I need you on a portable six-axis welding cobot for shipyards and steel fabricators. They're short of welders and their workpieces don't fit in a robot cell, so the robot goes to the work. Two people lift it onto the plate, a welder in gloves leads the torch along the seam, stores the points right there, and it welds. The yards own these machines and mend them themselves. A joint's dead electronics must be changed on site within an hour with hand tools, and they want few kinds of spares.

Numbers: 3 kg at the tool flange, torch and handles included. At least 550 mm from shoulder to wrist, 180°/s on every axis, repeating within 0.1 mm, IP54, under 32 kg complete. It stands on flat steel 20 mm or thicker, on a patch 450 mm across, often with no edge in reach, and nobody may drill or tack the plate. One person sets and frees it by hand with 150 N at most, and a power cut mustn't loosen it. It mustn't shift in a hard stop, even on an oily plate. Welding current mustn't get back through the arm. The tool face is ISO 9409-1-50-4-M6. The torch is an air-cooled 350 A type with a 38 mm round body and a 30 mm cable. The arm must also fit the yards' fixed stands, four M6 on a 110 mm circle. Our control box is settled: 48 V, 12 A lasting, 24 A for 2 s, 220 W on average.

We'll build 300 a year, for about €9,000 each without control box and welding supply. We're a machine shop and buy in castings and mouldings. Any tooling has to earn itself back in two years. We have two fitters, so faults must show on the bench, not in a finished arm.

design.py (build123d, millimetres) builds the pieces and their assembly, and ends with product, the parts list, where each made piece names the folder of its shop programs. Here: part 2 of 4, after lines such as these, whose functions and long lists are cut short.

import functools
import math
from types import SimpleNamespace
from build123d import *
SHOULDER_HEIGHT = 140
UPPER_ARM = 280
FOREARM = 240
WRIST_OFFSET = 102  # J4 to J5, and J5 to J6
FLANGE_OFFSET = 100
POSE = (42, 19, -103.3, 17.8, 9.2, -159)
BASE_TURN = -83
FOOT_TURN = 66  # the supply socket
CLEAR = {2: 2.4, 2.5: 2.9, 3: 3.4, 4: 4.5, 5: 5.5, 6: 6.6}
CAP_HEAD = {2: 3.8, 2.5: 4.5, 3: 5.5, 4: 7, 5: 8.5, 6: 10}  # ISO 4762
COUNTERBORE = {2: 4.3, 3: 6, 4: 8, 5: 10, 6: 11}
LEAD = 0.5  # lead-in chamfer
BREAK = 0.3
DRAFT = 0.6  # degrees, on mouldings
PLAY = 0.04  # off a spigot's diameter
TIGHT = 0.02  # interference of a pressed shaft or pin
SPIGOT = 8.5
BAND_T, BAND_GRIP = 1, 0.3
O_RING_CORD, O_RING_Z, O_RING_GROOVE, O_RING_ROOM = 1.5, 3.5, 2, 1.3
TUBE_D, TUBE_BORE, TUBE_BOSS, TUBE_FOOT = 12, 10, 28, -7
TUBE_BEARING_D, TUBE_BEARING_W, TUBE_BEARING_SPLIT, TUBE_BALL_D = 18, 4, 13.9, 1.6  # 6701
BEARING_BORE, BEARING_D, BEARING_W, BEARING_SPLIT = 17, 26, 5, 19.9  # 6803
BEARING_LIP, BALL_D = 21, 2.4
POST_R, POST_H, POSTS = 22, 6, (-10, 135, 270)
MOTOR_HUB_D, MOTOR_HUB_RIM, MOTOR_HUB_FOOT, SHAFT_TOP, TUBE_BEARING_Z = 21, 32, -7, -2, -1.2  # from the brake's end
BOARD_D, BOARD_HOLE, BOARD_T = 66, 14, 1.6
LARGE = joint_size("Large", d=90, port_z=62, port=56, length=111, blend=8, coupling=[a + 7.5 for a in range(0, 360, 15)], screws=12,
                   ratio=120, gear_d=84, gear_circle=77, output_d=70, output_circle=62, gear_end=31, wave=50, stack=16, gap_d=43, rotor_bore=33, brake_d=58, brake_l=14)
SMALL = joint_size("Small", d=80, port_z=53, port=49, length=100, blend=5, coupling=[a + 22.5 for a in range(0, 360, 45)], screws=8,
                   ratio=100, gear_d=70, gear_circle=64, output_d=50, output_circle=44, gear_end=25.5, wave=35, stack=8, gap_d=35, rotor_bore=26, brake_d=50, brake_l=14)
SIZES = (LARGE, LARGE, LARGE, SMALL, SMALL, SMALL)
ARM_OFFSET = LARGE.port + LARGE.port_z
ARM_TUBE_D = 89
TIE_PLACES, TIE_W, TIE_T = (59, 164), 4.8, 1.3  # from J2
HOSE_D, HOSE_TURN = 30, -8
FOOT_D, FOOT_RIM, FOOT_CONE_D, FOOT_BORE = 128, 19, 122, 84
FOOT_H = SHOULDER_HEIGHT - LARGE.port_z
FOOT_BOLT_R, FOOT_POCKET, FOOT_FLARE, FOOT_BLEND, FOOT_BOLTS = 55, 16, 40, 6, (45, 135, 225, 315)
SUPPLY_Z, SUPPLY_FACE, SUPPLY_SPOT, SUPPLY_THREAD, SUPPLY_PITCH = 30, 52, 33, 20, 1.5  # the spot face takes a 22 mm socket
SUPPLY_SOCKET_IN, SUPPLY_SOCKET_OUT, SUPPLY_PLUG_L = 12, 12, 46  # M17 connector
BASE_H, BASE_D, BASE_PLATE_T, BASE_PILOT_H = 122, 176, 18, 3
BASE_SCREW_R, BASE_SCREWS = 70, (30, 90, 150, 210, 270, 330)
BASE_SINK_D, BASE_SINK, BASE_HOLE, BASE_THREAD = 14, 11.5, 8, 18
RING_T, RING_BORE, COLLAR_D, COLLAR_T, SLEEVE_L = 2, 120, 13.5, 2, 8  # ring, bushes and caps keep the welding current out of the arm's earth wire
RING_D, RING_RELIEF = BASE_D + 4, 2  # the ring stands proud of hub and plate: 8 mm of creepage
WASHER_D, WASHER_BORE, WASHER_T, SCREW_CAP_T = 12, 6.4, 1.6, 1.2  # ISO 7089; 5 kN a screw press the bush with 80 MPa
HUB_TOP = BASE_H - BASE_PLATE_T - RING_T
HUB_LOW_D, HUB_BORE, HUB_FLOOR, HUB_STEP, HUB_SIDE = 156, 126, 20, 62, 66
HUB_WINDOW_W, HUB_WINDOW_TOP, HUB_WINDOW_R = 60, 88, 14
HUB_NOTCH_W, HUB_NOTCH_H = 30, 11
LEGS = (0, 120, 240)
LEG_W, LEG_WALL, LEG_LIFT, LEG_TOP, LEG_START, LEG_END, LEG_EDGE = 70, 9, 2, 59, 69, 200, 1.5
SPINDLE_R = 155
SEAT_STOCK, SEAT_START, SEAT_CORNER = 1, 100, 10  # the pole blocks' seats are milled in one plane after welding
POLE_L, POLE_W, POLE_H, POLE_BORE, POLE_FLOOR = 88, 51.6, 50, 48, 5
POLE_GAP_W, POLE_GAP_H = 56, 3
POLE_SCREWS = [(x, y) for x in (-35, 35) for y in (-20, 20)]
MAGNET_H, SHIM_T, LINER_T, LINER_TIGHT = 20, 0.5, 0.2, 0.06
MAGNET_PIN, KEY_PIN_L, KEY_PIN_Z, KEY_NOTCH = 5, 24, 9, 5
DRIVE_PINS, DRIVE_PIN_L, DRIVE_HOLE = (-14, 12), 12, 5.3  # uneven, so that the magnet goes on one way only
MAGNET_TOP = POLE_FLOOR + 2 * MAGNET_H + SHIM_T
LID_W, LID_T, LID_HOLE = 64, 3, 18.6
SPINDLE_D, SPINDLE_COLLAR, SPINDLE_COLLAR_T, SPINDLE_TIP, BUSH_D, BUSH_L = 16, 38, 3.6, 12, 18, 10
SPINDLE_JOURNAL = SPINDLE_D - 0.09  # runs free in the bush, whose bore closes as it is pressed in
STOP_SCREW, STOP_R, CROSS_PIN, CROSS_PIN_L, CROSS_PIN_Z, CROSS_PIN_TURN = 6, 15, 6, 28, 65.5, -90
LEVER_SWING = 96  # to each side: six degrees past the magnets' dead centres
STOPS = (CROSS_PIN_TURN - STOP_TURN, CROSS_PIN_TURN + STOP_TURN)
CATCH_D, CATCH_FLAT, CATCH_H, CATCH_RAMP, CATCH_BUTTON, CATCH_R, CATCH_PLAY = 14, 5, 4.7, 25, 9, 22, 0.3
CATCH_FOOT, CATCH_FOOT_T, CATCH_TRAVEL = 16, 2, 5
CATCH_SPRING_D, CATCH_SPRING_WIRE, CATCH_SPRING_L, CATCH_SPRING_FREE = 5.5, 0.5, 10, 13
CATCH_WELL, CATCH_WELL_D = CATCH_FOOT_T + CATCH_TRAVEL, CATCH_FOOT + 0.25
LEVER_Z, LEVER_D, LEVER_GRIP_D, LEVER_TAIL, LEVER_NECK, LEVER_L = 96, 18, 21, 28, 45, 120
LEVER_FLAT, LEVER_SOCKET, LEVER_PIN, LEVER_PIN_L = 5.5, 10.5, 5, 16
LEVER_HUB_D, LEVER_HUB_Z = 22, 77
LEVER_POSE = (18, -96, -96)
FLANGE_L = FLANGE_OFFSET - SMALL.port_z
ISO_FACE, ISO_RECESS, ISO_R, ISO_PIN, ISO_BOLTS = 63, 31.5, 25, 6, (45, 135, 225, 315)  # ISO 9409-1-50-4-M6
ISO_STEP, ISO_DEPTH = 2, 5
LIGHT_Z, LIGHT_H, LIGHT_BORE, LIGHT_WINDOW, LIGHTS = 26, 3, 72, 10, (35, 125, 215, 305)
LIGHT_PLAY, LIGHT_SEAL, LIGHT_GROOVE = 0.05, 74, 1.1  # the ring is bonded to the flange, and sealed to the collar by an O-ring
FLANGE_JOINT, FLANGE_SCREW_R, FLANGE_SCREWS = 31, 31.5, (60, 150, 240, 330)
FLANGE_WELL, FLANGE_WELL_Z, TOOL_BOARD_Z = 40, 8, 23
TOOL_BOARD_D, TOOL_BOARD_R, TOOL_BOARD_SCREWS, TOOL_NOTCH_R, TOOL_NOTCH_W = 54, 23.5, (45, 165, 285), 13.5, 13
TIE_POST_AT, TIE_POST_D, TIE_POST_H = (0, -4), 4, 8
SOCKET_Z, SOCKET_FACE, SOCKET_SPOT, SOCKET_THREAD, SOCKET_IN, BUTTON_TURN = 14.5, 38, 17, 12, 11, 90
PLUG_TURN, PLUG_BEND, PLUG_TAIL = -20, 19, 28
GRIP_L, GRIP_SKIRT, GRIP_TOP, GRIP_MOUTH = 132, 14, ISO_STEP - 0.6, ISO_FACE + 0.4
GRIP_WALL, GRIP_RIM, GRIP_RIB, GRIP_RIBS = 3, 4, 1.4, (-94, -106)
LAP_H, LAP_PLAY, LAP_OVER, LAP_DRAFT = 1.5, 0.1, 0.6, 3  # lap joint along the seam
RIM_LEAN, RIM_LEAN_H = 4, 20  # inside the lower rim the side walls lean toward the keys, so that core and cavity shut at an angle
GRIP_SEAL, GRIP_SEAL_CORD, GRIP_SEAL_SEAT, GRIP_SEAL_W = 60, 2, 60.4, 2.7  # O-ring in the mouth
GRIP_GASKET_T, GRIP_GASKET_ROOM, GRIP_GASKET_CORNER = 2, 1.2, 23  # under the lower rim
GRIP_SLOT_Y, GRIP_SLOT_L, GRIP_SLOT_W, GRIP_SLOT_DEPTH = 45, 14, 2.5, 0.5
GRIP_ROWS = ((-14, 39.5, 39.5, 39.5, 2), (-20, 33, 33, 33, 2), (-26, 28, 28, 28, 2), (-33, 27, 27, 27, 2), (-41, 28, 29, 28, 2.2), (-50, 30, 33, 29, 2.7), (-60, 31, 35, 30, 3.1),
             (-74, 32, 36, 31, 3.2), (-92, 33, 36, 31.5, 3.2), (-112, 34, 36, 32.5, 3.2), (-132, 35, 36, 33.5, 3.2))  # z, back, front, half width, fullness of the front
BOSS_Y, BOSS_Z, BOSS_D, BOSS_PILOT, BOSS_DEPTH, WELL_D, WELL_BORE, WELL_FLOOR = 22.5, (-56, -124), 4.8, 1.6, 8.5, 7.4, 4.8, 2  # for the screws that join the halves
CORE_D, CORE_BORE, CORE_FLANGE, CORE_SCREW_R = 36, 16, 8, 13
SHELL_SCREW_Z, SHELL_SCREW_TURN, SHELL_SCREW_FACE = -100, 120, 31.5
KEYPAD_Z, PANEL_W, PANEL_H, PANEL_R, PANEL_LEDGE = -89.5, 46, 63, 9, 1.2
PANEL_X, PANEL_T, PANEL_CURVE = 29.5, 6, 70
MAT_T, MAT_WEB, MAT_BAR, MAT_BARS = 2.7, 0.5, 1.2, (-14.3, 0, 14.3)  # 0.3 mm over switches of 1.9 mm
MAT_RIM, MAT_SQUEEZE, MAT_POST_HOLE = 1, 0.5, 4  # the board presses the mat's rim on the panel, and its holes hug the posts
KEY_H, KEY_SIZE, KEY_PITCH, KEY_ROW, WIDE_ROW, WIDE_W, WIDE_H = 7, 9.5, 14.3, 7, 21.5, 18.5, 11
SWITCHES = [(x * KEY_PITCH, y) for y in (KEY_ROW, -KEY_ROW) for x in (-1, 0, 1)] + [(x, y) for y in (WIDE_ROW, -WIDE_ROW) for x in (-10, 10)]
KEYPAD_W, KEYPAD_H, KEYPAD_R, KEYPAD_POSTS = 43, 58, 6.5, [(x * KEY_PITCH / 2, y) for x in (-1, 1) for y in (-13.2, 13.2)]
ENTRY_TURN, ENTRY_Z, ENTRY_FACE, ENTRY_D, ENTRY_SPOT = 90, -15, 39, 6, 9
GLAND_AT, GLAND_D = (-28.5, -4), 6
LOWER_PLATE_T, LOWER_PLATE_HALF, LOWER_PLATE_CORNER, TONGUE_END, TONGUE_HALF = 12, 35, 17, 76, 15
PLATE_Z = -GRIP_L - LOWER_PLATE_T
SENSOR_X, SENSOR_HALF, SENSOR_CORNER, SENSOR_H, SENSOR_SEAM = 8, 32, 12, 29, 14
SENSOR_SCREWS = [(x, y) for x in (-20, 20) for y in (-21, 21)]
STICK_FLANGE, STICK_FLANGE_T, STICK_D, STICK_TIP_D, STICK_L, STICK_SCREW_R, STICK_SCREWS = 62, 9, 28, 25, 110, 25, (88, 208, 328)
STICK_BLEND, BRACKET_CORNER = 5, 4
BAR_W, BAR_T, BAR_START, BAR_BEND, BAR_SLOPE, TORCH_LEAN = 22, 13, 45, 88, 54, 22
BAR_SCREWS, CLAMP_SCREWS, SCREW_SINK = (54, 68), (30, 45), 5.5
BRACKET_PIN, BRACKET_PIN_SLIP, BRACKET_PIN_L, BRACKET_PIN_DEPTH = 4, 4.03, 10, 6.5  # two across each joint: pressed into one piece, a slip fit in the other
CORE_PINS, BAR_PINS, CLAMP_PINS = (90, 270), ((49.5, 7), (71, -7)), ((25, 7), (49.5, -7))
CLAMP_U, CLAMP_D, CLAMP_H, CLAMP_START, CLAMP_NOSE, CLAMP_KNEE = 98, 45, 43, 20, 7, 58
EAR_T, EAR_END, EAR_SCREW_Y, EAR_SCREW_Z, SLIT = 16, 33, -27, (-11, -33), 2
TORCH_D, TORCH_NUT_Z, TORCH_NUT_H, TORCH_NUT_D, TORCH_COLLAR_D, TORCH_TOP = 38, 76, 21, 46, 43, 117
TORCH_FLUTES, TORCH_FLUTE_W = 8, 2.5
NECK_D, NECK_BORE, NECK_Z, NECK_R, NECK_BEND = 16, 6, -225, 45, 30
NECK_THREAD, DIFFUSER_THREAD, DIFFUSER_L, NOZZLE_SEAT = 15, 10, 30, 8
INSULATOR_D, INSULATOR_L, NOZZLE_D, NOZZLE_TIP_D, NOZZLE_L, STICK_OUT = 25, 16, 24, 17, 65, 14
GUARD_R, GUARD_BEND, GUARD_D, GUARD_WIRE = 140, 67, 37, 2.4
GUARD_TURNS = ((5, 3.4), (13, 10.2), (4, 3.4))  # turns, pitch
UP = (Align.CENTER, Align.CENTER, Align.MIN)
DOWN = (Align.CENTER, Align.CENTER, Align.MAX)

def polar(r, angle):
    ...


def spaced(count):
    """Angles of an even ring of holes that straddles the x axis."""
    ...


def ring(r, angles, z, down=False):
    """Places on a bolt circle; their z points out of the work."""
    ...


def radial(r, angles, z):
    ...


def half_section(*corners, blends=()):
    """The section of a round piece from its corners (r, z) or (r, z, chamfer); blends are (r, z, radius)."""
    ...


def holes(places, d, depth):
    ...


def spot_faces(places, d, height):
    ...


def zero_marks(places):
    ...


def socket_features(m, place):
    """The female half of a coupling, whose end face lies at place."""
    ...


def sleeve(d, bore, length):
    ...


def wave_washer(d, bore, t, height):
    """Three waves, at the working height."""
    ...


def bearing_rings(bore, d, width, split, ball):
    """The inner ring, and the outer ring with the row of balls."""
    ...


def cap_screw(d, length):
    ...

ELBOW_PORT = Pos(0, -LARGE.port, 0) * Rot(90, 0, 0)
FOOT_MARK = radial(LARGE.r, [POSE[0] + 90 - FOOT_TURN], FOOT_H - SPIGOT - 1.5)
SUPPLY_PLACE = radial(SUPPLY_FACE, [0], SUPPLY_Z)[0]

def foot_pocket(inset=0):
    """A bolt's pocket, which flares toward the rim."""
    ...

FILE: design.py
def make_foot():
    m, floor, pocket = LARGE, FOOT_H - SPIGOT, foot_pocket()
    shoulder = [(FOOT_D / 2, FOOT_RIM - 2), (FOOT_CONE_D / 2, FOOT_RIM + 2)]
    with BuildPart() as part:
        revolve(half_section((FOOT_BORE / 2, 0, LEAD), (FOOT_D / 2, 0, LEAD), *shoulder, (m.r, floor - 3), (m.r, FOOT_H),
                             (m.throat, FOOT_H), (m.throat, floor - 7), (FOOT_BORE / 2, floor - 16), blends=[(*corner, FOOT_BLEND) for corner in shoulder]))
        with BuildSketch(Plane.XY.offset(FOOT_RIM)):
            with PolarLocations(0, len(FOOT_BOLTS), FOOT_BOLTS[0]):
                add(pocket)
        extrude(amount=FOOT_H, dir=(0, 0, 1), mode=Mode.SUBTRACT)
        holes(ring(FOOT_BOLT_R, FOOT_BOLTS, FOOT_RIM), BASE_HOLE, FOOT_RIM)  # on a fixed stand they take insulating bushes
        socket_features(m, Pos(0, 0, FOOT_H))
        spot_faces([SUPPLY_PLACE], SUPPLY_SPOT, 20)
        holes([SUPPLY_PLACE], SUPPLY_THREAD, 15)
        zero_marks(FOOT_MARK)
    return part.part


def make_supply_socket():
    with BuildPart() as part:
        Cylinder(SUPPLY_THREAD / 2, SUPPLY_SOCKET_IN, align=DOWN)
        with BuildSketch():
            RegularPolygon(11, 6, major_radius=False)
        extrude(amount=4)
        Cylinder(8.5, SUPPLY_SOCKET_OUT, align=UP)
    return part.part


def make_supply_plug():
    with BuildPart() as part:
        revolve(half_section((8.5, 4), (10.5, 4), (10.5, 20, LEAD), (9, 20), (9, 36), (6, SUPPLY_PLUG_L), (0, SUPPLY_PLUG_L), (0, SUPPLY_SOCKET_OUT), (8.5, SUPPLY_SOCKET_OUT)))
    return part.part


HOSE_OFFSET = (ARM_TUBE_D + HOSE_D) / 2 + 1


def tie_outline(more):
    """The taut loop round upper arm and torch cable."""
    big, small = ARM_TUBE_D / 2 + more, HOSE_D / 2 + more
    turn = math.degrees(math.acos((big - small) / HOSE_OFFSET))
    (ax, ay), (bx, by) = polar(big, turn), polar(small, turn)
    with BuildSketch() as outline:
        with BuildLine():
            arm = ThreePointArc((ax, ay), (-big, 0), (ax, -ay))
            hose = ThreePointArc((HOSE_OFFSET + bx, -by), (HOSE_OFFSET + small, 0), (HOSE_OFFSET + bx, by))
            Line(arm @ 1, hose @ 0)
            Line(hose @ 1, arm @ 0)
        make_face()
    return outline.sketch


def make_hose_tie():
    with BuildPart() as part:
        extrude(tie_outline(TIE_T), amount=TIE_W / 2, both=True)
        with Locations(Rot(0, 0, -65) * Pos(ARM_TUBE_D / 2 + 3, 0)):
            Box(5, 8, TIE_W + 2.5)
        extrude(tie_outline(0), amount=TIE_W, both=True, mode=Mode.SUBTRACT)
    return part.part


# ======== Magnetic base

CATCH = Rot(0, 0, CROSS_PIN_TURN - LEVER_SWING) * Pos(CATCH_R, CROSS_PIN / 2 + CATCH_PLAY + CATCH_FLAT)  # behind the cross pin of a magnet that is on
CATCH_SLOPE = Pos(0, 1 - CATCH_FLAT, CATCH_H) * Rot(-CATCH_RAMP, 0, 0)
KEY_PIN_PLACE = radial(POLE_L / 2, [180], KEY_PIN_Z)[0]


def hub_blank(top=HUB_TOP):
    """The cup as cast, with its draft."""
    draft = math.tan(math.radians(1.5))
    with BuildPart() as part:
        revolve(half_section((0, LEG_LIFT), (HUB_LOW_D / 2, LEG_LIFT, 1), (HUB_LOW_D / 2 + 1.5, HUB_STEP - 10), (BASE_D / 2 - draft * (HUB_TOP - HUB_STEP), HUB_STEP),
                             (BASE_D / 2 + draft * (top - HUB_TOP), top), (HUB_BORE / 2 + draft * (top - HUB_TOP), top), (HUB_BORE / 2 - draft * (HUB_TOP - HUB_FLOOR), HUB_FLOOR - 4, 3), (0, HUB_FLOOR - 4)))
    return part.part


def make_base_hub():
    blank = hub_blank()
    with BuildPart() as part:
        add(blank)
        with PolarLocations(LEG_START + 15, len(LEGS)):
            Box(30, BASE_D, LEG_TOP, align=UP, mode=Mode.SUBTRACT)  # seats of the legs
        with PolarLocations(HUB_SIDE + 15, len(LEGS), 60):
            Box(30, BASE_D, LEG_TOP, align=UP, mode=Mode.SUBTRACT)
        with Locations((0, 0, HUB_TOP)), PolarLocations(BASE_SCREW_R, len(LEGS)):
            Box(40, HUB_NOTCH_W, HUB_NOTCH_H, align=DOWN, mode=Mode.SUBTRACT)
        with BuildSketch(*[Plane.YZ.rotated((0, 0, a + 60)) for a in LEGS]):
            with Locations((0, (HUB_FLOOR + HUB_WINDOW_TOP) / 2)):
                RectangleRounded(HUB_WINDOW_W, HUB_WINDOW_TOP - HUB_FLOOR, HUB_WINDOW_R)
        extrude(amount=BASE_D, mode=Mode.SUBTRACT)
        holes(ring(BASE_SCREW_R, BASE_SCREWS, HUB_TOP), 6, BASE_THREAD)
    return part.part


def seat_outline(inset=0):
    with BuildSketch() as seat:
        with Locations((SEAT_START + inset, 0)):
            RectangleRounded(LEG_END + SEAT_CORNER - SEAT_START, LEG_W - 2 * (LEG_WALL + inset), max(1, SEAT_CORNER - inset), align=(Align.MIN, Align.CENTER))
    return seat.sketch


def make_base_leg():
    with BuildPart() as part:
        with Locations(((LEG_START + LEG_END) / 2, 0, LEG_LIFT)):
            Box(LEG_END - LEG_START, LEG_W, LEG_TOP - LEG_LIFT, align=UP)
            Box(LEG_END - LEG_START, LEG_W - 2 * LEG_WALL, POLE_H - SEAT_STOCK - LEG_LIFT, align=UP, mode=Mode.SUBTRACT)
        extrude(seat_outline(), amount=POLE_H, mode=Mode.SUBTRACT)
        chamfer(part.edges().filter_by(Axis.X).group_by(Axis.Z)[-1], LEG_EDGE)
        holes([Pos(SPINDLE_R, 0, LEG_TOP)], BUSH_D - 2 * TIGHT, LEG_WALL)
        holes([Pos(SPINDLE_R, 0) * p for p in ring(STOP_R, STOPS, LEG_TOP)], STOP_SCREW, LEG_WALL)
        holes([Pos(SPINDLE_R + x, y, LEG_TOP) for x, y in POLE_SCREWS], CLEAR[5], LEG_WALL)
        holes([Pos(SPINDLE_R, 0, LEG_TOP) * CATCH], CATCH_WELL_D, CATCH_WELL)
    return part.part


def make_base_plate():
    """Carries the foot and closes it from below."""
    pilot, under = (FOOT_BORE - 0.1) / 2, BASE_H - BASE_PLATE_T
    with BuildPart() as part:
        revolve(half_section((0, under), (BASE_D / 2, under, RING_RELIEF), (BASE_D / 2, BASE_H, 1), (pilot, BASE_H), (pilot, BASE_H + BASE_PILOT_H, LEAD), (0, BASE_H + BASE_PILOT_H)))
        holes(ring(BASE_SCREW_R, BASE_SCREWS, BASE_H), BASE_HOLE, BASE_PLATE_T)
        holes(ring(BASE_SCREW_R, BASE_SCREWS, BASE_H), BASE_SINK_D, BASE_SINK)
        holes(ring(FOOT_BOLT_R, [a + FOOT_TURN - BASE_TURN for a in FOOT_BOLTS], BASE_H), 6, BASE_PLATE_T)
    return part.part


def make_insulating_ring():
    """Routed, so that no edge is charred"""
    with BuildPart() as part:
        Cylinder(RING_D / 2, RING_T, align=UP)
        Hole(RING_BORE / 2)
        holes(ring(BASE_SCREW_R, BASE_SCREWS, RING_T), BASE_HOLE, RING_T)
    return part.part


def make_insulating_bush():
    bore, r = 3.2, (BASE_HOLE - 0.1) / 2
    with BuildPart() as part:
        revolve(half_section((bore, -SLEEVE_L), (r, -SLEEVE_L), (r, 0), (COLLAR_D / 2, 0), (COLLAR_D / 2, COLLAR_T), (bore, COLLAR_T)))
    return part.part


def make_insulating_cap():
    """Pushed over the screw's head, it fills the counterbore, so that no spatter or dust lies between the two."""
    r, head, top = BASE_SINK_D / 2, (CAP_HEAD[6] - BAND_GRIP) / 2, 6 + SCREW_CAP_T
    with BuildPart() as part:
        revolve(half_section((head, 0, BREAK), (r, 0, LEAD), (r, top), (0, top), (0, 6), (head, 6)))
    return part.part


def make_pole_block():
    """Thin webs at its sides and floor part the two poles."""
    with BuildPart() as part:
        Box(POLE_L, POLE_W, POLE_H, align=UP)
        fillet(part.edges().filter_by(Axis.Z), LEG_EDGE)
        Box(POLE_GAP_W, POLE_W, POLE_GAP_H, align=UP, mode=Mode.SUBTRACT)
        revolve(half_section((0, POLE_FLOOR), (POLE_BORE / 2, POLE_FLOOR), (POLE_BORE / 2, POLE_H - LEAD), (POLE_BORE / 2 + LEAD, POLE_H), (0, POLE_H)), mode=Mode.SUBTRACT)
        holes([Pos(x, y, POLE_H) for x, y in POLE_SCREWS], 5, 11)
        holes([KEY_PIN_PLACE], MAGNET_PIN - TIGHT, KEY_PIN_L)
    return part.part


def make_fixed_magnet():
    """The notch in its north pole drops over the key pin"""
    with BuildPart() as part:
        Cylinder(POLE_BORE / 2 - 0.1, MAGNET_H, align=UP)
        chamfer(part.edges().filter_by(GeomType.CIRCLE), LEAD)
        with Locations((-POLE_BORE / 2, 0)):
            Box(2 * KEY_NOTCH, MAGNET_PIN + 0.1, KEY_PIN_Z - POLE_FLOOR + 3, align=UP, mode=Mode.SUBTRACT)
    return part.part


def make_turning_magnet():
    """Runs in the liner; its two holes lie on the line between its poles"""
    with BuildPart() as part:
        Cylinder(POLE_BORE / 2 - LINER_T - 0.1, MAGNET_H, align=DOWN)
        chamfer(part.edges().filter_by(GeomType.CIRCLE), LEAD)
        holes([Pos(x, 0) for x in DRIVE_PINS], DRIVE_HOLE, DRIVE_PIN_L - 2.5)
    return part.part


def make_lever_catch():
    """Switching on, the cross pin rides over the ramp, and the flat rises behind it; a thumb on the button lets it back. z = 0 is the lid's top"""
    r, foot, under = CATCH_D / 2, CATCH_FOOT / 2, -LID_T - CATCH_FOOT_T
    with BuildPart() as part:
        revolve(half_section((0, under), (foot, under, BREAK), (foot, -LID_T), (r, -LID_T), (r, CATCH_BUTTON, LEAD), (0, CATCH_BUTTON)))
        with Locations((0, -CATCH_FLAT, -LID_T)):
            Box(CATCH_FOOT, CATCH_FOOT, CATCH_FOOT, align=(Align.CENTER, Align.MAX, Align.MIN), mode=Mode.SUBTRACT)
        with Locations(Pos(0, 0, CATCH_H), CATCH_SLOPE):
            Box(CATCH_FOOT, 2 * CATCH_FOOT, CATCH_FOOT, align=(Align.MAX, Align.CENTER, Align.MIN), mode=Mode.SUBTRACT)
        spot_faces([Pos(0, 0, under)], CATCH_SPRING_D + 0.5, CATCH_SPRING_L - CATCH_TRAVEL)
    return part.part


def catch_hole(play=CATCH_PLAY):
    """In the lid; its flat keeps the catch from turning."""
    with BuildSketch() as hole:
        Circle((CATCH_D + play) / 2)
        split(bisect_by=Plane.XZ.offset(CATCH_FLAT + play / 2), keep=Keep.BOTTOM)
    return CATCH * hole.sketch


def make_catch_spring(): return sleeve(CATCH_SPRING_D, CATCH_SPRING_D - 2 * CATCH_SPRING_WIRE, CATCH_SPRING_L)
def make_magnet_liner(): return sleeve(POLE_BORE + LINER_TIGHT, POLE_BORE - 2 * LINER_T, MAGNET_H + 2)
def make_magnet_shim(): return sleeve(POLE_BORE - 1, 20, SHIM_T)
def make_spindle_washer(): return wave_washer(24, 17.2, 0.25, POLE_H - MAGNET_TOP - SPINDLE_COLLAR_T)
def make_spindle_bush(): return sleeve(BUSH_D, SPINDLE_D, BUSH_L)


def make_magnet_lid():
    with BuildPart() as part:
        with BuildSketch():
            RectangleRounded(POLE_L, LID_W, 3)
        extrude(amount=LID_T)
        Hole(LID_HOLE / 2)
        holes([Pos(x, y, LID_T) for x, y in POLE_SCREWS], CLEAR[5], LID_T)
        holes(ring(STOP_R, STOPS, LID_T), CLEAR[STOP_SCREW], LID_T)
        extrude(catch_hole(), amount=LID_T, dir=(0, 0, 1), mode=Mode.SUBTRACT)
    return part.part


def make_magnet_spindle():
    r, tip, collar, top = SPINDLE_JOURNAL / 2, (SPINDLE_TIP - PLAY) / 2, MAGNET_TOP + SPINDLE_COLLAR_T, LEVER_Z - LEVER_FLAT + LEVER_SOCKET - LEAD
    with BuildPart() as part:
        revolve(half_section((0, MAGNET_TOP), (SPINDLE_COLLAR / 2, MAGNET_TOP, BREAK), (SPINDLE_COLLAR / 2, collar, BREAK), (r, collar),
                             (r, LEVER_HUB_Z, LEAD), (tip, LEVER_HUB_Z), (tip, top, LEAD), (0, top)))
        holes([Pos(x, 0, collar) for x in DRIVE_PINS], MAGNET_PIN - TIGHT, SPINDLE_COLLAR_T)
        holes(radial(SPINDLE_D / 2, [CROSS_PIN_TURN], CROSS_PIN_Z), CROSS_PIN - TIGHT, SPINDLE_D)
        holes(radial(SPINDLE_D / 2, [90], LEVER_Z), LEVER_PIN - TIGHT, SPINDLE_D)
    return part.part


def make_lever_hub():
    r, bore, top = LEVER_HUB_D / 2, SPINDLE_TIP / 2, LEVER_Z - LEVER_FLAT
    with BuildPart() as part:
        revolve(half_section((bore, LEVER_HUB_Z, LEAD), (r, LEVER_HUB_Z, 1.5), (r, top, LEAD), (bore, top)))
    return part.part


def make_magnet_lever():
    """Along z; the spindle comes in from +x."""
    r, grip = LEVER_D / 2, LEVER_GRIP_D / 2
    with BuildPart() as part:
        revolve(half_section((0, -LEVER_TAIL), (r, -LEVER_TAIL, 1), (r, LEVER_NECK), (grip, LEVER_NECK + 15), (grip, LEVER_L, 1), (0, LEVER_L)))
        with Locations((LEVER_FLAT + 2, 0, 0)):
            Box(4, LEVER_D, LEVER_HUB_D + LEAD, mode=Mode.SUBTRACT)
        holes(radial(LEVER_FLAT, [0], 0), SPINDLE_TIP, LEVER_SOCKET)
        with Locations(*radial(LEVER_FLAT, [0], 0)):
            Cone(SPINDLE_TIP / 2, SPINDLE_TIP / 2 + LEAD, LEAD, align=DOWN, mode=Mode.SUBTRACT)
        holes(radial(r, [90], 0), LEVER_PIN - TIGHT, LEVER_D)
    return part.part


# ======== Tool flange

SOCKET_PLACE, BUTTON_PLACE = radial(SOCKET_FACE, (0, BUTTON_TURN), SOCKET_Z)
PLUG_PLACE = SOCKET_PLACE * Rot(0, 0, 180 + PLUG_TURN)
COLLAR_SCREW_Z = FLANGE_L - SPIGOT - 3.5
COLLAR_MARK = radial(SMALL.r, [180 - POSE[5]], FLANGE_L - SPIGOT - 2)


def make_flange_collar():
    m, low, groove = SMALL, LIGHT_Z + LIGHT_H, LIGHT_SEAL / 2 + O_RING_GROOVE
    with BuildPart() as part:
        revolve(half_section((m.throat, FLANGE_JOINT, BREAK), (LIGHT_BORE / 2, FLANGE_JOINT), (LIGHT_BORE / 2, low, BREAK), (m.r, low, BREAK), (m.r, FLANGE_L), (m.throat, FLANGE_L)))
        revolve(half_section((LIGHT_SEAL / 2, low), (groove, low), (groove, low + LIGHT_GROOVE), (LIGHT_SEAL / 2, low + LIGHT_GROOVE)), mode=Mode.SUBTRACT)
        socket_features(m, Pos(0, 0, FLANGE_L))
        holes(ring(FLANGE_SCREW_R, FLANGE_SCREWS, COLLAR_SCREW_Z), CLEAR[3], COLLAR_SCREW_Z - FLANGE_JOINT)
        spot_faces(ring(FLANGE_SCREW_R, FLANGE_SCREWS, COLLAR_SCREW_Z), COUNTERBORE[3], 4)
        zero_marks(COLLAR_MARK)
    return part.part


def make_light_ring():
    bore, r, top = LIGHT_BORE / 2 + LIGHT_PLAY, SMALL.r - 0.2, LIGHT_Z + LIGHT_H - LIGHT_PLAY
    with BuildPart() as part:
        revolve(half_section((bore, LIGHT_Z, BREAK), (r, LIGHT_Z), (r, top), (bore, top)))
    return part.part


def make_tool_flange():
    m, spigot = SMALL, (LIGHT_BORE - PLAY) / 2
    with BuildPart() as part:
        revolve(half_section((0, ISO_DEPTH), (ISO_RECESS / 2, ISO_DEPTH), (ISO_RECESS / 2, 0, LEAD), (ISO_FACE / 2, 0, LEAD), (ISO_FACE / 2, ISO_STEP), (m.r, ISO_STEP, LEAD), (m.r, LIGHT_Z, BREAK),
                             (spigot, LIGHT_Z), (spigot, FLANGE_JOINT, LEAD), (m.throat, FLANGE_JOINT, BREAK), (m.throat, TOOL_BOARD_Z), (FLANGE_WELL / 2, TOOL_BOARD_Z, BREAK),
                             (FLANGE_WELL / 2, FLANGE_WELL_Z), (0, FLANGE_WELL_Z)))
        holes(ring(ISO_R, ISO_BOLTS, 0, True), 6, 12)
        holes(ring(ISO_R, [180], 0, True), ISO_PIN, 7)
        holes(ring(FLANGE_SCREW_R, FLANGE_SCREWS, FLANGE_JOINT), 3, 10)
        holes(ring(TOOL_BOARD_R, TOOL_BOARD_SCREWS, TOOL_BOARD_Z), 2.5, 6)
        with Locations(*[Rot(0, 0, a) * Pos(FLANGE_SCREW_R, 0, LIGHT_Z) for a in LIGHTS]):
            Box(12, LIGHT_WINDOW, FLANGE_JOINT - LIGHT_Z, align=UP, mode=Mode.SUBTRACT)  # the lamps shine through these into the ring
        spot_faces([SOCKET_PLACE, BUTTON_PLACE], SOCKET_SPOT, 5)
        holes([SOCKET_PLACE, BUTTON_PLACE], SOCKET_THREAD, SOCKET_FACE - FLANGE_WELL / 2 + 2)
    return part.part


def make_tool_board():
    with BuildPart() as part:
        with BuildSketch():
            Circle(TOOL_BOARD_D / 2)
            with Locations(*[Rot(0, 0, a) * Pos(TOOL_NOTCH_R + 10, 0) for a in (0, BUTTON_TURN)]):
                RectangleRounded(20, TOOL_NOTCH_W, 1.5, mode=Mode.SUBTRACT)
        extrude(amount=BOARD_T)
        holes(ring(TOOL_BOARD_R, TOOL_BOARD_SCREWS, BOARD_T) + [Pos(*TIE_POST_AT, BOARD_T)], 2.7, BOARD_T)
    return part.part


def make_tie_post():
    with BuildPart() as part:
        revolve(half_section((0, -BOARD_T), (1.3, -BOARD_T), (1.3, 0), (TIE_POST_D / 2, 0), (TIE_POST_D / 2, TIE_POST_H, BREAK), (0, TIE_POST_H)))
    return part.part


def make_tool_socket():
    with BuildPart() as part:  # M12 A, IEC 61076-2-101
        revolve(half_section((0, -SOCKET_IN), (SOCKET_THREAD / 2, -SOCKET_IN), (SOCKET_THREAD / 2, 0), (8, 0), (8, 7, LEAD), (6, 7), (6, 1), (0, 1)))
    return part.part


def make_tool_plug():
    with BuildPart() as part:
        revolve(half_section((0, 1), (6, 1), (6, 7), (7.5, 7), (7.5, PLUG_BEND + 7, 2), (0, PLUG_BEND + 7)))
        with Locations(Pos(0, 0, PLUG_BEND) * Rot(0, 90, 0)):
            Cylinder(5.5, PLUG_TAIL - 12, align=UP)
            Cone(5.4, 4, PLUG_TAIL, align=UP)
    return part.part


def make_guiding_button():
    with BuildPart() as part:
        revolve(half_section((0, -SOCKET_IN), (SOCKET_THREAD / 2, -SOCKET_IN), (SOCKET_THREAD / 2, 0), (7, 0), (7, 2.5, LEAD), (4.8, 2.5), (4.8, 1.5), (4.5, 1.5), (4.5, 3, BREAK), (0, 3)))
    return part.part


# ======== Grip

KEYPAD = Location(Plane.YZ.offset(PANEL_X)) * Pos(0, KEYPAD_Z)
ENTRY_PLACE = radial(ENTRY_FACE, [ENTRY_TURN], ENTRY_Z)[0]
SHELL_SCREW_PLACE = radial(SHELL_SCREW_FACE, [SHELL_SCREW_TURN], SHELL_SCREW_Z)[0]
GRIP_BOSSES = [Pos(0, side * BOSS_Y, z) * Rot(0, -90, 0) for z in BOSS_Z for side in (-1, 1)]
GRIP_SCREWS = [p * Pos(0, 0, WELL_FLOOR) for p in GRIP_BOSSES]


def drafted_bores(places, d, length=40):
    with Locations(*places):
        Cone(d / 2, d / 2 + length * math.tan(math.radians(DRAFT)), length, align=UP, mode=Mode.SUBTRACT)


def grip_sections(wall):
    """Round at the back, fuller under the keys."""
    faces = []
    for z, back, front, half, fullness in GRIP_ROWS:
        points = []
        for k in range(24):
            c, s = polar(1, 180 + 15 * k)
            deep, n = (front, fullness) if c > 0 else (back, 2)
            r = (abs(c / (deep - wall)) ** n + abs(s / (half - wall)) ** n) ** (-1 / n)
            points.append(Vector(r * c, r * s, z))
        faces.append(Face(Wire([Edge.make_spline(points, periodic=True, parameters=list(range(25)))])))
    return faces


def drafted_slab(low, high, way=1):
    """A slab that thins (or, with way = -1, thickens) to both sides of the parting at x = 0."""
    lean = way * 50 * math.tan(math.radians(DRAFT))
    with BuildPart() as slab:
        with BuildSketch(Plane.XZ):
            Polygon((0, low), (50, low + lean), (50, high - lean), (0, high), (-50, high - lean), (-50, low + lean), align=None)
        extrude(amount=50, both=True)
    return slab.part


def rim_cheeks():
    """They give the flat sides of the front half their lean inside the lower rim, and run out in the wall above it"""
    half = GRIP_ROWS[-1][3] - GRIP_WALL
    with BuildPart() as cheeks:
        with Locations(Pos(0, half, -GRIP_L) * Rot(0, 0, -RIM_LEAN)):
            Box(half, GRIP_WALL, RIM_LEAN_H, align=Align.MIN)
        mirror(about=Plane.XZ)
    return cheeks.part


@functools.cache
def grip_room():
    """The hollow of the grip"""
    cheeks = rim_cheeks()
    under_rim, ribs = drafted_slab(-2 * GRIP_L, GRIP_TOP - GRIP_RIM), [drafted_slab(z - GRIP_RIB / 2, z + GRIP_RIB / 2, -1) for z in GRIP_RIBS]
    with BuildPart() as saddle:
        add(ribs)
        split(bisect_by=Plane.YZ.offset(-CORE_D / 6), keep=Keep.BOTTOM)
        Hole(CORE_D / 2, GRIP_L)
    with BuildPart() as room:
        loft(grip_sections(GRIP_WALL))
        revolve(half_section((0, -GRIP_SKIRT), (SMALL.r - GRIP_WALL, -GRIP_SKIRT), (SMALL.r - GRIP_WALL, GRIP_TOP), (0, GRIP_TOP)))
        add(under_rim, mode=Mode.INTERSECT)
        add(saddle.part, mode=Mode.SUBTRACT)
        add(cheeks, mode=Mode.SUBTRACT)
        with BuildSketch(Plane(KEYPAD).offset(-GRIP_WALL)):
            RectangleRounded(PANEL_W + 5, PANEL_H + 5, PANEL_R + 2.5)
        extrude(amount=12, taper=-2, mode=Mode.SUBTRACT)  # well of the key panel
        drafted_bores(GRIP_BOSSES, WELL_D)
        drafted_bores([p * Rot(180, 0, 0) for p in GRIP_BOSSES], BOSS_D)
    return room.part


def grip_shell(side):
    room, ends = grip_room(), drafted_slab(GRIP_GASKET_ROOM - GRIP_L, GRIP_TOP)
    with BuildPart() as part:
        loft(grip_sections(0))
        revolve(half_section((0, -GRIP_SKIRT), (SMALL.r - 0.4, -GRIP_SKIRT), (SMALL.r, 1 - GRIP_SKIRT), (SMALL.r, GRIP_TOP + 1), (0, GRIP_TOP + 1)))
        add(ends, mode=Mode.INTERSECT)
        add(room, mode=Mode.SUBTRACT)
        holes([Pos(0, 0, GRIP_TOP)], GRIP_MOUTH, 2 * GRIP_WALL)
        spot_faces([ENTRY_PLACE], ENTRY_SPOT, 5)
        holes([ENTRY_PLACE], ENTRY_D, 8)
        split(bisect_by=Plane.YZ, keep=side)
    return part.part


def grip_profile(depth):
    """The grip's outline in the plane of its seam, at a depth under the skin."""
    with BuildPart() as body:
        loft(grip_sections(depth))
        revolve(half_section((0, -GRIP_SKIRT), (SMALL.r - depth - BREAK, -GRIP_SKIRT), (SMALL.r - depth, 1 - GRIP_SKIRT), (SMALL.r - depth, GRIP_TOP - depth), (0, GRIP_TOP - depth)))
        split(bisect_by=Plane.YZ)
    return Plane.YZ.to_local_coords(body.faces().filter_by(Plane.YZ)[0])

def grip_lap(play=0, over=-LAP_PLAY):
    """The inner half of the wall along the seam: a lip on the front half, and a rebate in the back one, which runs out over the wall's edges"""
    outer, inner = grip_profile(GRIP_WALL / 2 - play), grip_profile(GRIP_WALL + over)
    with BuildPart() as lap:
        with BuildSketch(Plane.YZ) as strips:
            add(outer)
            add(inner, mode=Mode.SUBTRACT)
            Rectangle(GRIP_MOUTH - 2 * over, GRIP_SKIRT, mode=Mode.SUBTRACT)
            with Locations((ENTRY_FACE, ENTRY_Z)):
                Rectangle(ENTRY_FACE, ENTRY_D - 2 * over, mode=Mode.SUBTRACT)
            with Locations((0, -GRIP_L)):
                Rectangle(SMALL.d, 2 * (GRIP_GASKET_ROOM - over), mode=Mode.SUBTRACT)
        for side, mode in ((1, Mode.ADD), (-1, Mode.INTERSECT)):
            extrude(strips.sketch, amount=LAP_H + play, dir=(*polar(1, 180 + side * LAP_DRAFT), 0), mode=mode)
    return lap.part


def make_grip_front():
    half, lip = grip_shell(Keep.TOP), grip_lap()
    with BuildPart() as part:
        add(half)
        with BuildSketch(Plane(KEYPAD)):
            RectangleRounded(PANEL_W + 0.3, PANEL_H + 0.3, PANEL_R + 0.15)
        extrude(amount=10, taper=-1, mode=Mode.SUBTRACT)
        with BuildSketch(Plane(KEYPAD)):
            RectangleRounded(PANEL_W - 2 * PANEL_LEDGE, PANEL_H - 2 * PANEL_LEDGE, PANEL_R - PANEL_LEDGE)
        extrude(amount=-GRIP_WALL, mode=Mode.SUBTRACT)
        with BuildSketch(Plane(KEYPAD).offset(-GRIP_SLOT_DEPTH)):
            with Locations((0, GRIP_SLOT_Y)):
                SlotOverall(GRIP_SLOT_L, GRIP_SLOT_W)  # slot over the keys
        extrude(amount=5, mode=Mode.SUBTRACT)
        add(lip)
        drafted_bores([p * Pos(0, 0, -BOSS_DEPTH) for p in GRIP_BOSSES], BOSS_PILOT, BOSS_DEPTH)
    return part.part


def grip_back_blank():
    """The back half as moulded."""
    half, rebate = grip_shell(Keep.BOTTOM), grip_lap(LAP_PLAY, LAP_OVER)
    with BuildPart() as part:
        add(half)
        add(rebate, mode=Mode.SUBTRACT)
        drafted_bores(GRIP_SCREWS, WELL_BORE)
        holes(GRIP_SCREWS, 2.6, WELL_FLOOR)
    return part.part


def make_grip_back():
    blank = grip_back_blank()
    with BuildPart() as part:
        add(blank)
        spot_faces([SHELL_SCREW_PLACE], 10.5, 5)
        holes([SHELL_SCREW_PLACE], CLEAR[5], 5)
    return part.part


def make_grip_core():
    """Carries the torch's load through the grip"""
    pilot = (ISO_RECESS - PLAY) / 2
    with BuildPart() as part:
        revolve(half_section((CORE_BORE / 2, -GRIP_L), (CORE_D / 2, -GRIP_L, LEAD), (CORE_D / 2, -CORE_FLANGE, 1), (ISO_FACE / 2, -CORE_FLANGE, LEAD), (ISO_FACE / 2, -GRIP_SEAL_W, 0.2),
                             (GRIP_SEAL_SEAT / 2, -GRIP_SEAL_W), (GRIP_SEAL_SEAT / 2, 0, 0.2), (pilot, 0), (pilot, ISO_DEPTH - 1, LEAD), (CORE_BORE / 2, ISO_DEPTH - 1)))
        holes(ring(ISO_R, ISO_BOLTS, 0), CLEAR[6], CORE_FLANGE)
        holes(ring(ISO_R, [180], 0), ISO_PIN - TIGHT, CORE_FLANGE)
        holes(ring(CORE_SCREW_R, ISO_BOLTS, -GRIP_L, True), 5, 13)
        holes(ring(CORE_SCREW_R, CORE_PINS, -GRIP_L, True), BRACKET_PIN - TIGHT, BRACKET_PIN_DEPTH)
        holes(radial(CORE_D / 2, [SHELL_SCREW_TURN], SHELL_SCREW_Z), 5, CORE_D / 2)
    return part.part


def grip_gasket_outline(more=0):
    back, front, half = (size - LEAD + more for size in GRIP_ROWS[-1][1:4])
    with BuildSketch() as outline:
        with Locations(((front - back) / 2, 0)):
            Rectangle(front + back, 2 * half)
        fillet(outline.vertices().group_by(Axis.X)[-1], GRIP_GASKET_CORNER + more)
        fillet(outline.vertices().group_by(Axis.X)[0], half - LEAD)
    return outline.sketch


def make_grip_gasket():
    with BuildPart() as part:
        extrude(grip_gasket_outline(), amount=GRIP_GASKET_T)
        Hole(CORE_D / 2 + LEAD)
        holes([Pos(*GLAND_AT, GRIP_GASKET_T)], GLAND_D + LEAD, GRIP_GASKET_T)
    return part.part


def key_outlines(more):
    """Two wide keys above and below, five square ones and a round one between."""
    with BuildSketch() as keys:
        with Locations((0, WIDE_ROW), (0, -WIDE_ROW)):
            RectangleRounded(2 * WIDE_W + 2 + 2 * more, WIDE_H + 2 * more, 4.5 + more)
        Rectangle(2 - 2 * more, PANEL_H, mode=Mode.SUBTRACT)
        with Locations(*SWITCHES[:2], *SWITCHES[3:6]):
            RectangleRounded(KEY_SIZE + 2 * more, KEY_SIZE + 2 * more, 1.5 + more)
        with Locations(SWITCHES[2]):
            Circle(WIDE_H / 2 + more)
    return keys.sketch


def make_key_panel():
    with BuildPart() as part:
        with BuildSketch():
            RectangleRounded(PANEL_W, PANEL_H, PANEL_R)
        extrude(amount=PANEL_T + 1)
        with Locations((0, 0, PANEL_T - PANEL_CURVE)):
            Cylinder(PANEL_CURVE, 2 * PANEL_H, rotation=(90, 0, 0), mode=Mode.INTERSECT)
        extrude(key_outlines(0.3), amount=KEY_H, mode=Mode.SUBTRACT)
        with Locations(*KEYPAD_POSTS):
            Cylinder(2.2, MAT_T, align=DOWN)
        spot_faces([Pos(x, y, -MAT_T) for x, y in KEYPAD_POSTS], 1.7, 6)
    return part.part


def make_key_mat():
    """The keys hang on a thin web between bars that stand on the board; a closed rim seals round them."""
    with BuildPart() as part:
        with BuildSketch():
            RectangleRounded(KEYPAD_W, KEYPAD_H, KEYPAD_R)
        extrude(amount=-MAT_WEB)
        with BuildSketch():
            RectangleRounded(KEYPAD_W, KEYPAD_H, KEYPAD_R)
            offset(amount=-MAT_RIM, mode=Mode.SUBTRACT)
        extrude(amount=-MAT_T - MAT_SQUEEZE)
        with Locations(*[(0, y) for y in MAT_BARS]):
            Box(KEYPAD_W, MAT_BAR, MAT_T, align=DOWN)
        extrude(key_outlines(0), amount=KEY_H)
        fillet(part.edges().group_by(Axis.Z)[-1], 0.8)
        holes([Pos(x, y) for x, y in KEYPAD_POSTS], MAT_POST_HOLE, MAT_T)
    return part.part


def make_keypad_board():
    with BuildPart() as part:
        with BuildSketch():
            RectangleRounded(KEYPAD_W, KEYPAD_H, KEYPAD_R)
        extrude(amount=BOARD_T)
        holes([Pos(x, y, BOARD_T) for x, y in KEYPAD_POSTS], 2.4, BOARD_T)
    return part.part


def make_lead_elbow():
    """Moulded on the grip's lead, which leaves it toward -x."""
    with BuildPart() as part:
        revolve(half_section((0, -5), (ENTRY_D / 2, -5, LEAD), (ENTRY_D / 2, 0), (4, 0), (3.5, 9.5, 2), (0, 9.5)))
        with Locations(Pos(0, 0, 5.5) * Rot(0, -90, 0)):
            Cone(2.9, 2.5, 10, align=UP)
    return part.part


def make_lead_gland():
    with BuildPart() as part:
        Cylinder(GLAND_D / 2, LOWER_PLATE_T, align=DOWN)
        with BuildSketch():
            RegularPolygon(4, 6, major_radius=False, rotation=30)
        extrude(amount=4)
        Cone(3.6, 2.6, 8, align=UP)
    return part.part


# ======== Bracket, sensor and stick

SLOPE = Pos(BAR_BEND, 0, PLATE_Z) * Rot(0, TORCH_LEAN, 0)
TORCH = SLOPE * Pos(CLAMP_U, 0, -BAR_T)
EAR_PLACES = [Pos(EAR_T / 2, EAR_SCREW_Y, z) * Rot(0, 90, 0) for z in EAR_SCREW_Z]


def lower_plate_outline():
    a, b = LOWER_PLATE_HALF, LOWER_PLATE_HALF - LOWER_PLATE_CORNER
    side = [(TONGUE_END, TONGUE_HALF), (a + 11, TONGUE_HALF), (b + 8, a), (-b, a), (-a, b)]
    with BuildSketch() as outline:
        Polygon(*side, *[(x, -y) for x, y in reversed(side)], align=None)
        fillet(outline.vertices(), 8)
    return outline.sketch


def make_lower_plate():
    core, sensor = ring(CORE_SCREW_R, ISO_BOLTS, 0, True), [Pos(SENSOR_X + x, y, LOWER_PLATE_T) for x, y in SENSOR_SCREWS]
    with BuildPart() as part:
        extrude(lower_plate_outline(), amount=LOWER_PLATE_T)
        holes(core, CLEAR[5], LOWER_PLATE_T)
        holes(core, COUNTERBORE[5], SCREW_SINK)
        holes(sensor, 4, LOWER_PLATE_T)
        holes([Pos(x, 0, LOWER_PLATE_T) for x in BAR_SCREWS], 5, LOWER_PLATE_T)
        holes([Pos(*GLAND_AT, LOWER_PLATE_T)], GLAND_D, LOWER_PLATE_T)
        holes(ring(CORE_SCREW_R, CORE_PINS, LOWER_PLATE_T), BRACKET_PIN_SLIP, LOWER_PLATE_T)
        spot_faces([Pos(x, y) for x, y in BAR_PINS], BRACKET_PIN - TIGHT, BRACKET_PIN_DEPTH)
    return part.part


SENSOR_PLUG = Pos(-16, SENSOR_HALF, -6) * Rot(0, 0, 90) * Rot(0, 90, 180)
SENSOR_SIDE = radial((2 * SENSOR_HALF - SENSOR_CORNER) / math.sqrt(2), [45], -6)[0] * Pos(0, 3)


def make_force_sensor():
    a, b = SENSOR_HALF, SENSOR_HALF - SENSOR_CORNER
    side_screw = cap_screw(3, 1)
    mounts = [Pos(x, y, -SENSOR_H) * Rot(180, 0, 0) for x, y in SENSOR_SCREWS]
    with BuildPart() as part:
        with BuildSketch():
            Polygon((a, b), (b, a), (-b, a), (-a, b), (-a, -b), (-b, -a), (b, -a), (a, -b), align=None)
        extrude(amount=LEAD - SENSOR_H)
        fillet(part.edges().filter_by(Axis.Z), 2)
        with BuildSketch(Plane.XY.offset(-SENSOR_SEAM)):
            add(part.faces().sort_by(Axis.Z)[-1])
            offset(amount=-BREAK, mode=Mode.SUBTRACT)
        extrude(amount=BREAK, mode=Mode.SUBTRACT)  # seam of its housing
        Cylinder(STICK_FLANGE / 2 - 0.5, SENSOR_H, align=DOWN)  # measuring plate
        holes(mounts, CLEAR[4], SENSOR_H)
        holes(mounts, COUNTERBORE[4], 7)
        holes(ring(STICK_SCREW_R, STICK_SCREWS, -SENSOR_H, True), 4, 9)
        holes([SENSOR_PLUG], ENTRY_D, 5)
        holes([SENSOR_SIDE], COUNTERBORE[3], 3.5)
        add(SENSOR_SIDE * Pos(0, 0, -3.5) * side_screw)
    return part.part


def make_guiding_stick():
    root = (STICK_D / 2, -STICK_FLANGE_T)
    with BuildPart() as part:
        revolve(half_section((0, -STICK_L), (STICK_TIP_D / 2, -STICK_L, 1), root, (STICK_FLANGE / 2, -STICK_FLANGE_T, LEAD), (STICK_FLANGE / 2, 0, LEAD), (0, 0), blends=[(*root, STICK_BLEND)]))
        holes(ring(STICK_SCREW_R, STICK_SCREWS, 0), CLEAR[4], STICK_FLANGE_T)
    return part.part


BAR_PLACES = [Pos(x, 0, PLATE_Z - BAR_T + SCREW_SINK) * Rot(180, 0, 0) for x in BAR_SCREWS]
CLAMP_PLACES = [SLOPE * Pos(u, 0, -SCREW_SINK) for u in CLAMP_SCREWS]
BAR_PIN_PLACES = [Pos(x, y, PLATE_Z) for x, y in BAR_PINS]
CLAMP_PIN_PLACES = [SLOPE * Pos(u, y, -BAR_T) * Rot(180, 0, 0) for u, y in CLAMP_PINS]


def bar_outline():
    knee = BAR_BEND - BAR_T * math.tan(math.radians(TORCH_LEAN / 2))
    top, bottom = ((p.X, p.Z) for p in ((SLOPE * Pos(BAR_SLOPE, 0, w)).position for w in (0, -BAR_T)))
    with BuildSketch(Plane.XZ) as outline:
        Polygon((BAR_START, PLATE_Z), (BAR_START, PLATE_Z - BAR_T), (knee, PLATE_Z - BAR_T), bottom, top, (BAR_BEND, PLATE_Z), align=None)
        fillet(outline.vertices().sort_by_distance((knee, PLATE_Z - BAR_T))[0], 10)
    return outline.sketch


def make_offset_bar():
    with BuildPart() as part:
        extrude(bar_outline(), amount=BAR_W / 2, both=True)
        fillet([part.edges().sort_by_distance((SLOPE * Pos(BAR_SLOPE, y, -BAR_T / 2)).position)[0] for y in (-BAR_W / 2, BAR_W / 2)], BRACKET_CORNER)
        holes(BAR_PLACES + CLAMP_PLACES, CLEAR[5], BAR_T)
        spot_faces(BAR_PLACES + CLAMP_PLACES, COUNTERBORE[5], BAR_T)
        holes(BAR_PIN_PLACES + CLAMP_PIN_PLACES, BRACKET_PIN_SLIP, BRACKET_PIN_DEPTH)
    return part.part


def clamp_outline():
    with BuildSketch() as outline:
        Circle(CLAMP_D / 2)
        Rectangle(CLAMP_U - CLAMP_START, BAR_W, align=(Align.MAX, Align.CENTER))
        Rectangle(EAR_T, EAR_END, align=(Align.CENTER, Align.MAX))
        fillet([v for v in outline.vertices() if abs(math.hypot(v.X, v.Y) - CLAMP_D / 2) < 0.01 and abs(v.Y) > 1], 7.5)
    return outline.sketch


def make_torch_clamp():
    start, knee = CLAMP_START - CLAMP_U, CLAMP_KNEE - CLAMP_U
    with BuildPart() as part:
        extrude(clamp_outline(), amount=-CLAMP_H)
        fillet(part.edges().filter_by(Axis.X).group_by(Axis.Y)[0], BRACKET_CORNER)
        revolve(half_section((0, 0), (0, -CLAMP_H), (TORCH_D / 2, -CLAMP_H), (TORCH_D / 2, -LEAD), (TORCH_D / 2 + LEAD, 0)), mode=Mode.SUBTRACT)
        with BuildSketch(Plane.XZ):
            Polygon((start, -CLAMP_NOSE), (start, -CLAMP_H), (knee, -CLAMP_H), align=None)
        extrude(amount=BAR_W, both=True, mode=Mode.SUBTRACT)
        Box(SLIT, EAR_END, CLAMP_H, align=(Align.CENTER, Align.MAX, Align.MAX), mode=Mode.SUBTRACT)
        holes(EAR_PLACES, 4, EAR_T)
        holes(EAR_PLACES, CLEAR[4], EAR_T / 2)
        spot_faces(EAR_PLACES, COUNTERBORE[4], 10)
        holes([Pos(u - CLAMP_U, 0, 0) for u in CLAMP_SCREWS], 5, 11)
        holes([Pos(u - CLAMP_U, y) for u, y in CLAMP_PINS], BRACKET_PIN - TIGHT, BRACKET_PIN_DEPTH)
    return part.part


# ======== Torch (bought)

NECK_END = Pos(-NECK_R, 0, NECK_Z) * Rot(0, NECK_BEND, 0) * Pos(NECK_R, 0, 0) * Rot(180, 0, 0)
TORCH_ENDS = [Pos(0, 0, -CLAMP_H) * Rot(180, 0, 0), Pos(0, 0, TORCH_TOP)]
NECK_TIP = NECK_END * Pos(0, 0, INSULATOR_L)


def guard_place(along):
    return Pos(-GUARD_R, 0, TORCH_TOP) * Rot(0, -math.degrees(along / GUARD_R), 0) * Pos(GUARD_R, 0, 0)


GUARD_END = guard_place(GUARD_R * math.radians(GUARD_BEND))


def make_torch_body():
    r, nut_top = TORCH_D / 2, TORCH_NUT_Z + TORCH_NUT_H
    side, side_screw = radial(r, [0], 2)[0], cap_screw(2.5, 1)
    with BuildPart() as part:
        revolve(half_section((NECK_BORE / 2, -CLAMP_H), (r, -CLAMP_H, 1), (r, TORCH_NUT_Z - 6), (TORCH_COLLAR_D / 2, TORCH_NUT_Z - 2), (TORCH_COLLAR_D / 2, nut_top), (TORCH_COLLAR_D / 2 - 1, TORCH_TOP, 1), (NECK_BORE / 2, TORCH_TOP)))
        with BuildSketch(Plane.XY.offset(TORCH_NUT_Z)):
            Circle(TORCH_NUT_D / 2)
            with PolarLocations(TORCH_NUT_D / 2, TORCH_FLUTES):
                Rectangle(4, TORCH_FLUTE_W, mode=Mode.SUBTRACT)
            Circle(r, mode=Mode.SUBTRACT)
        extrude(amount=TORCH_NUT_H)  # fluted nut
        holes(TORCH_ENDS, NECK_D, NECK_THREAD)
        holes([side], COUNTERBORE[3], 3)
        add(side * Pos(0, 0, -3) * side_screw)
    return part.part


def make_torch_neck():
    with BuildPart() as part:
        with BuildSketch(Plane.XY.offset(NECK_Z)) as tube:
            Circle(NECK_D / 2)
            Circle(NECK_BORE / 2, mode=Mode.SUBTRACT)
        extrude(amount=NECK_THREAD - CLAMP_H - NECK_Z)
        revolve(tube.sketch, Axis((-NECK_R, 0, NECK_Z), (0, 1, 0)), NECK_BEND)
        extrude(part.faces().sort_by(Axis.Z)[0], amount=INSULATOR_L)
        holes([NECK_TIP], DIFFUSER_THREAD, NOZZLE_SEAT + 1)
    return part.part


def make_nozzle_insulator():
    r, seat = INSULATOR_D / 2, NOZZLE_D / 2 - 2
    with BuildPart() as part:
        revolve(half_section((NECK_D / 2, 3), (r, 3, 1), (r, 6.5), (r - 1, 7.5), (r, 8.5), (r, 11), (r - 1, 12), (r, 13), (r, INSULATOR_L, LEAD), (seat, INSULATOR_L),
                             (seat, INSULATOR_L + NOZZLE_SEAT, LEAD), (NECK_D / 2, INSULATOR_L + NOZZLE_SEAT)))
    return part.part


def make_gas_nozzle():
    r, tip = NOZZLE_D / 2, NOZZLE_TIP_D / 2
    with BuildPart() as part:
        revolve(half_section((r - 2, 0), (r, 0), (r, NOZZLE_L - 20), (tip, NOZZLE_L, LEAD), (tip - 1.5, NOZZLE_L), (r - 2, NOZZLE_L - 20)))
    return part.part


def make_gas_diffuser():
    with BuildPart() as part:
        revolve(half_section((NECK_BORE / 2, -NOZZLE_SEAT), (DIFFUSER_THREAD / 2, -NOZZLE_SEAT), (DIFFUSER_THREAD / 2, 0), (7, 0), (7, 18), (5, 22), (5, DIFFUSER_L), (NECK_BORE / 2, DIFFUSER_L)))
        holes(radial(7, spaced(4), 12), 2, 5)
    return part.part


def make_contact_tip():
    with BuildPart() as part:
        revolve(half_section((0.6, 22), (NECK_BORE / 2, 22), (NECK_BORE / 2, DIFFUSER_L), (4, DIFFUSER_L), (4, NOZZLE_L - 10), (2.5, NOZZLE_L - 2), (0.6, NOZZLE_L - 2)))
    return part.part


def make_welding_wire():
    with BuildPart() as part:
        with Locations((0, 0, NOZZLE_L + STICK_OUT)):
            Cylinder(0.6, 55, align=DOWN)
    return part.part


def make_torch_cable_end():
    nipple = TORCH_TOP - NECK_THREAD + 1
    with BuildPart() as part:
        with BuildSketch(Plane.XY.offset(TORCH_TOP)):
            Circle((GUARD_D - GUARD_WIRE) / 2 - 0.3)
            Circle(NECK_BORE / 2, mode=Mode.SUBTRACT)
        revolve(axis=Axis((-GUARD_R, 0, TORCH_TOP), (0, -1, 0)), revolution_arc=GUARD_BEND)
        revolve(half_section((NECK_BORE / 2, TORCH_TOP), (NECK_BORE / 2, nipple), (NECK_D / 2, nipple), (NECK_D / 2, TORCH_TOP)))
    return part.part


def make_torch_guard():
    points, along = [], GUARD_WIRE / 2
    for turns, pitch in GUARD_TURNS:
        for k in range(10 * turns):
            points.append((guard_place(along) * Pos(*polar(GUARD_D / 2, 36 * k))).position)
            along += pitch / 10
    with BuildPart() as part:
        with BuildLine():
            coil = Spline(*points)
        with BuildSketch(Plane(coil @ 0, z_dir=coil % 0)):
            Circle(GUARD_WIRE / 2)
        sweep(is_frenet=True)
    return part.part


# ======== Places, in the pose of work

def module_place(centre, axis, port, m):
    return centre * Location(Plane(origin=Vector(axis) * -m.port_z, x_dir=port, z_dir=axis))


BASE = Rot(0, 0, BASE_TURN)
FOOT = Pos(0, 0, BASE_H) * Rot(0, 0, FOOT_TURN)
SHOULDER_AT = Pos(0, 0, BASE_H + SHOULDER_HEIGHT) * Rot(0, 0, POSE[0])
ARM_AT = SHOULDER_AT * Pos(0, -ARM_OFFSET, 0) * Rot(0, POSE[1], 0)
FOREARM_AT = ARM_AT * Pos(0, ARM_OFFSET, UPPER_ARM) * Rot(0, POSE[2], 0)
WRIST_AT = FOREARM_AT * Pos(0, -WRIST_OFFSET, FOREARM) * Rot(0, POSE[3], 0)
HAND_AT = WRIST_AT * Pos(0, 0, WRIST_OFFSET) * Rot(0, 0, POSE[4]) * Rot(0, 90, 0)
TOOL = HAND_AT * Rot(0, 0, POSE[5]) * Pos(0, 0, -FLANGE_OFFSET)
MODULES = [module_place(SHOULDER_AT, (0, 0, 1), (0, -1, 0), LARGE),
           module_place(ARM_AT, (0, -1, 0), (0, 0, 1), LARGE),
           module_place(ARM_AT * Pos(0, 0, UPPER_ARM), (0, -1, 0), (0, 0, -1), LARGE),
           module_place(FOREARM_AT * Pos(0, 0, FOREARM), (0, 1, 0), (0, 0, -1), SMALL),
           module_place(WRIST_AT, (0, 0, -1), (0, 1, 0), SMALL),
           module_place(HAND_AT, (0, 0, 1), (1, 0, 0), SMALL)]
PORTS = [at * m.port_place for at, m in zip(MODULES, SIZES)]
OUTPUTS = [FOOT * Pos(0, 0, FOOT_H), PORTS[0], FOREARM_AT * ELBOW_PORT, PORTS[4], PORTS[5], TOOL * Pos(0, 0, FLANGE_L)]
COUPLINGS = [(at, LARGE) for at in (OUTPUTS[0], OUTPUTS[1], PORTS[1], PORTS[2], OUTPUTS[2])] + [(at, SMALL) for at in (PORTS[3], *OUTPUTS[3:])]
JOINTS = list(zip(MODULES, SIZES))
MAGNETS = [BASE * Rot(0, 0, a) * Pos(SPINDLE_R, 0, 0) for a in LEGS]
SPINDLES = [at * Rot(0, 0, a) for at, a in zip(MAGNETS, LEVER_POSE)]
TIES = [ARM_AT * Pos(0, 0, z) * Rot(0, 0, HOSE_TURN) for z in TIE_PLACES]
SENSOR = TOOL * Pos(SENSOR_X, 0, PLATE_Z)
GLAND = TOOL * Pos(*GLAND_AT, PLATE_Z) * Rot(180, 0, 0)
NOZZLE = TOOL * TORCH * NECK_TIP


def point(place, x=0, y=0, z=0):
    return [round(v, 4) for v in (place * Pos(x, y, z)).position]


def way(place, x=0, y=0, z=0):
    return [round(v, 7) for v in (place * Pos(x, y, z)).position - place.position]


def placed(piece, places):
    return [place * piece for place in places]


if __name__ == "__main__":
    large, small = MODULES[:3], MODULES[3:]
    small_brakes = small + [large[0] * Pos(0, 0, LARGE.brake_z - SMALL.brake_z)]  # the last is J1's
    bearings = [at * Pos(0, 0, z) for at, m in JOINTS for z in (m.front_bearing, m.rear_bearing)]
    tube_bearings = [at * Pos(0, 0, m.brake_end + TUBE_BEARING_Z) for at, m in JOINTS]
    shaft_rings = bearing_rings(BEARING_BORE, BEARING_D, BEARING_W, BEARING_SPLIT, BALL_D)
    tube_rings = bearing_rings(TUBE_D, TUBE_BEARING_D, TUBE_BEARING_W, TUBE_BEARING_SPLIT, TUBE_BALL_D)
    boards = [at * Pos(0, 0, m.board_top) for at, m in JOINTS]
    holder_post, earth_post, plain_post = ring(POST_R, POSTS, 0)
    ends = [at * Pos(0, 0, m.end) for at, m in JOINTS]
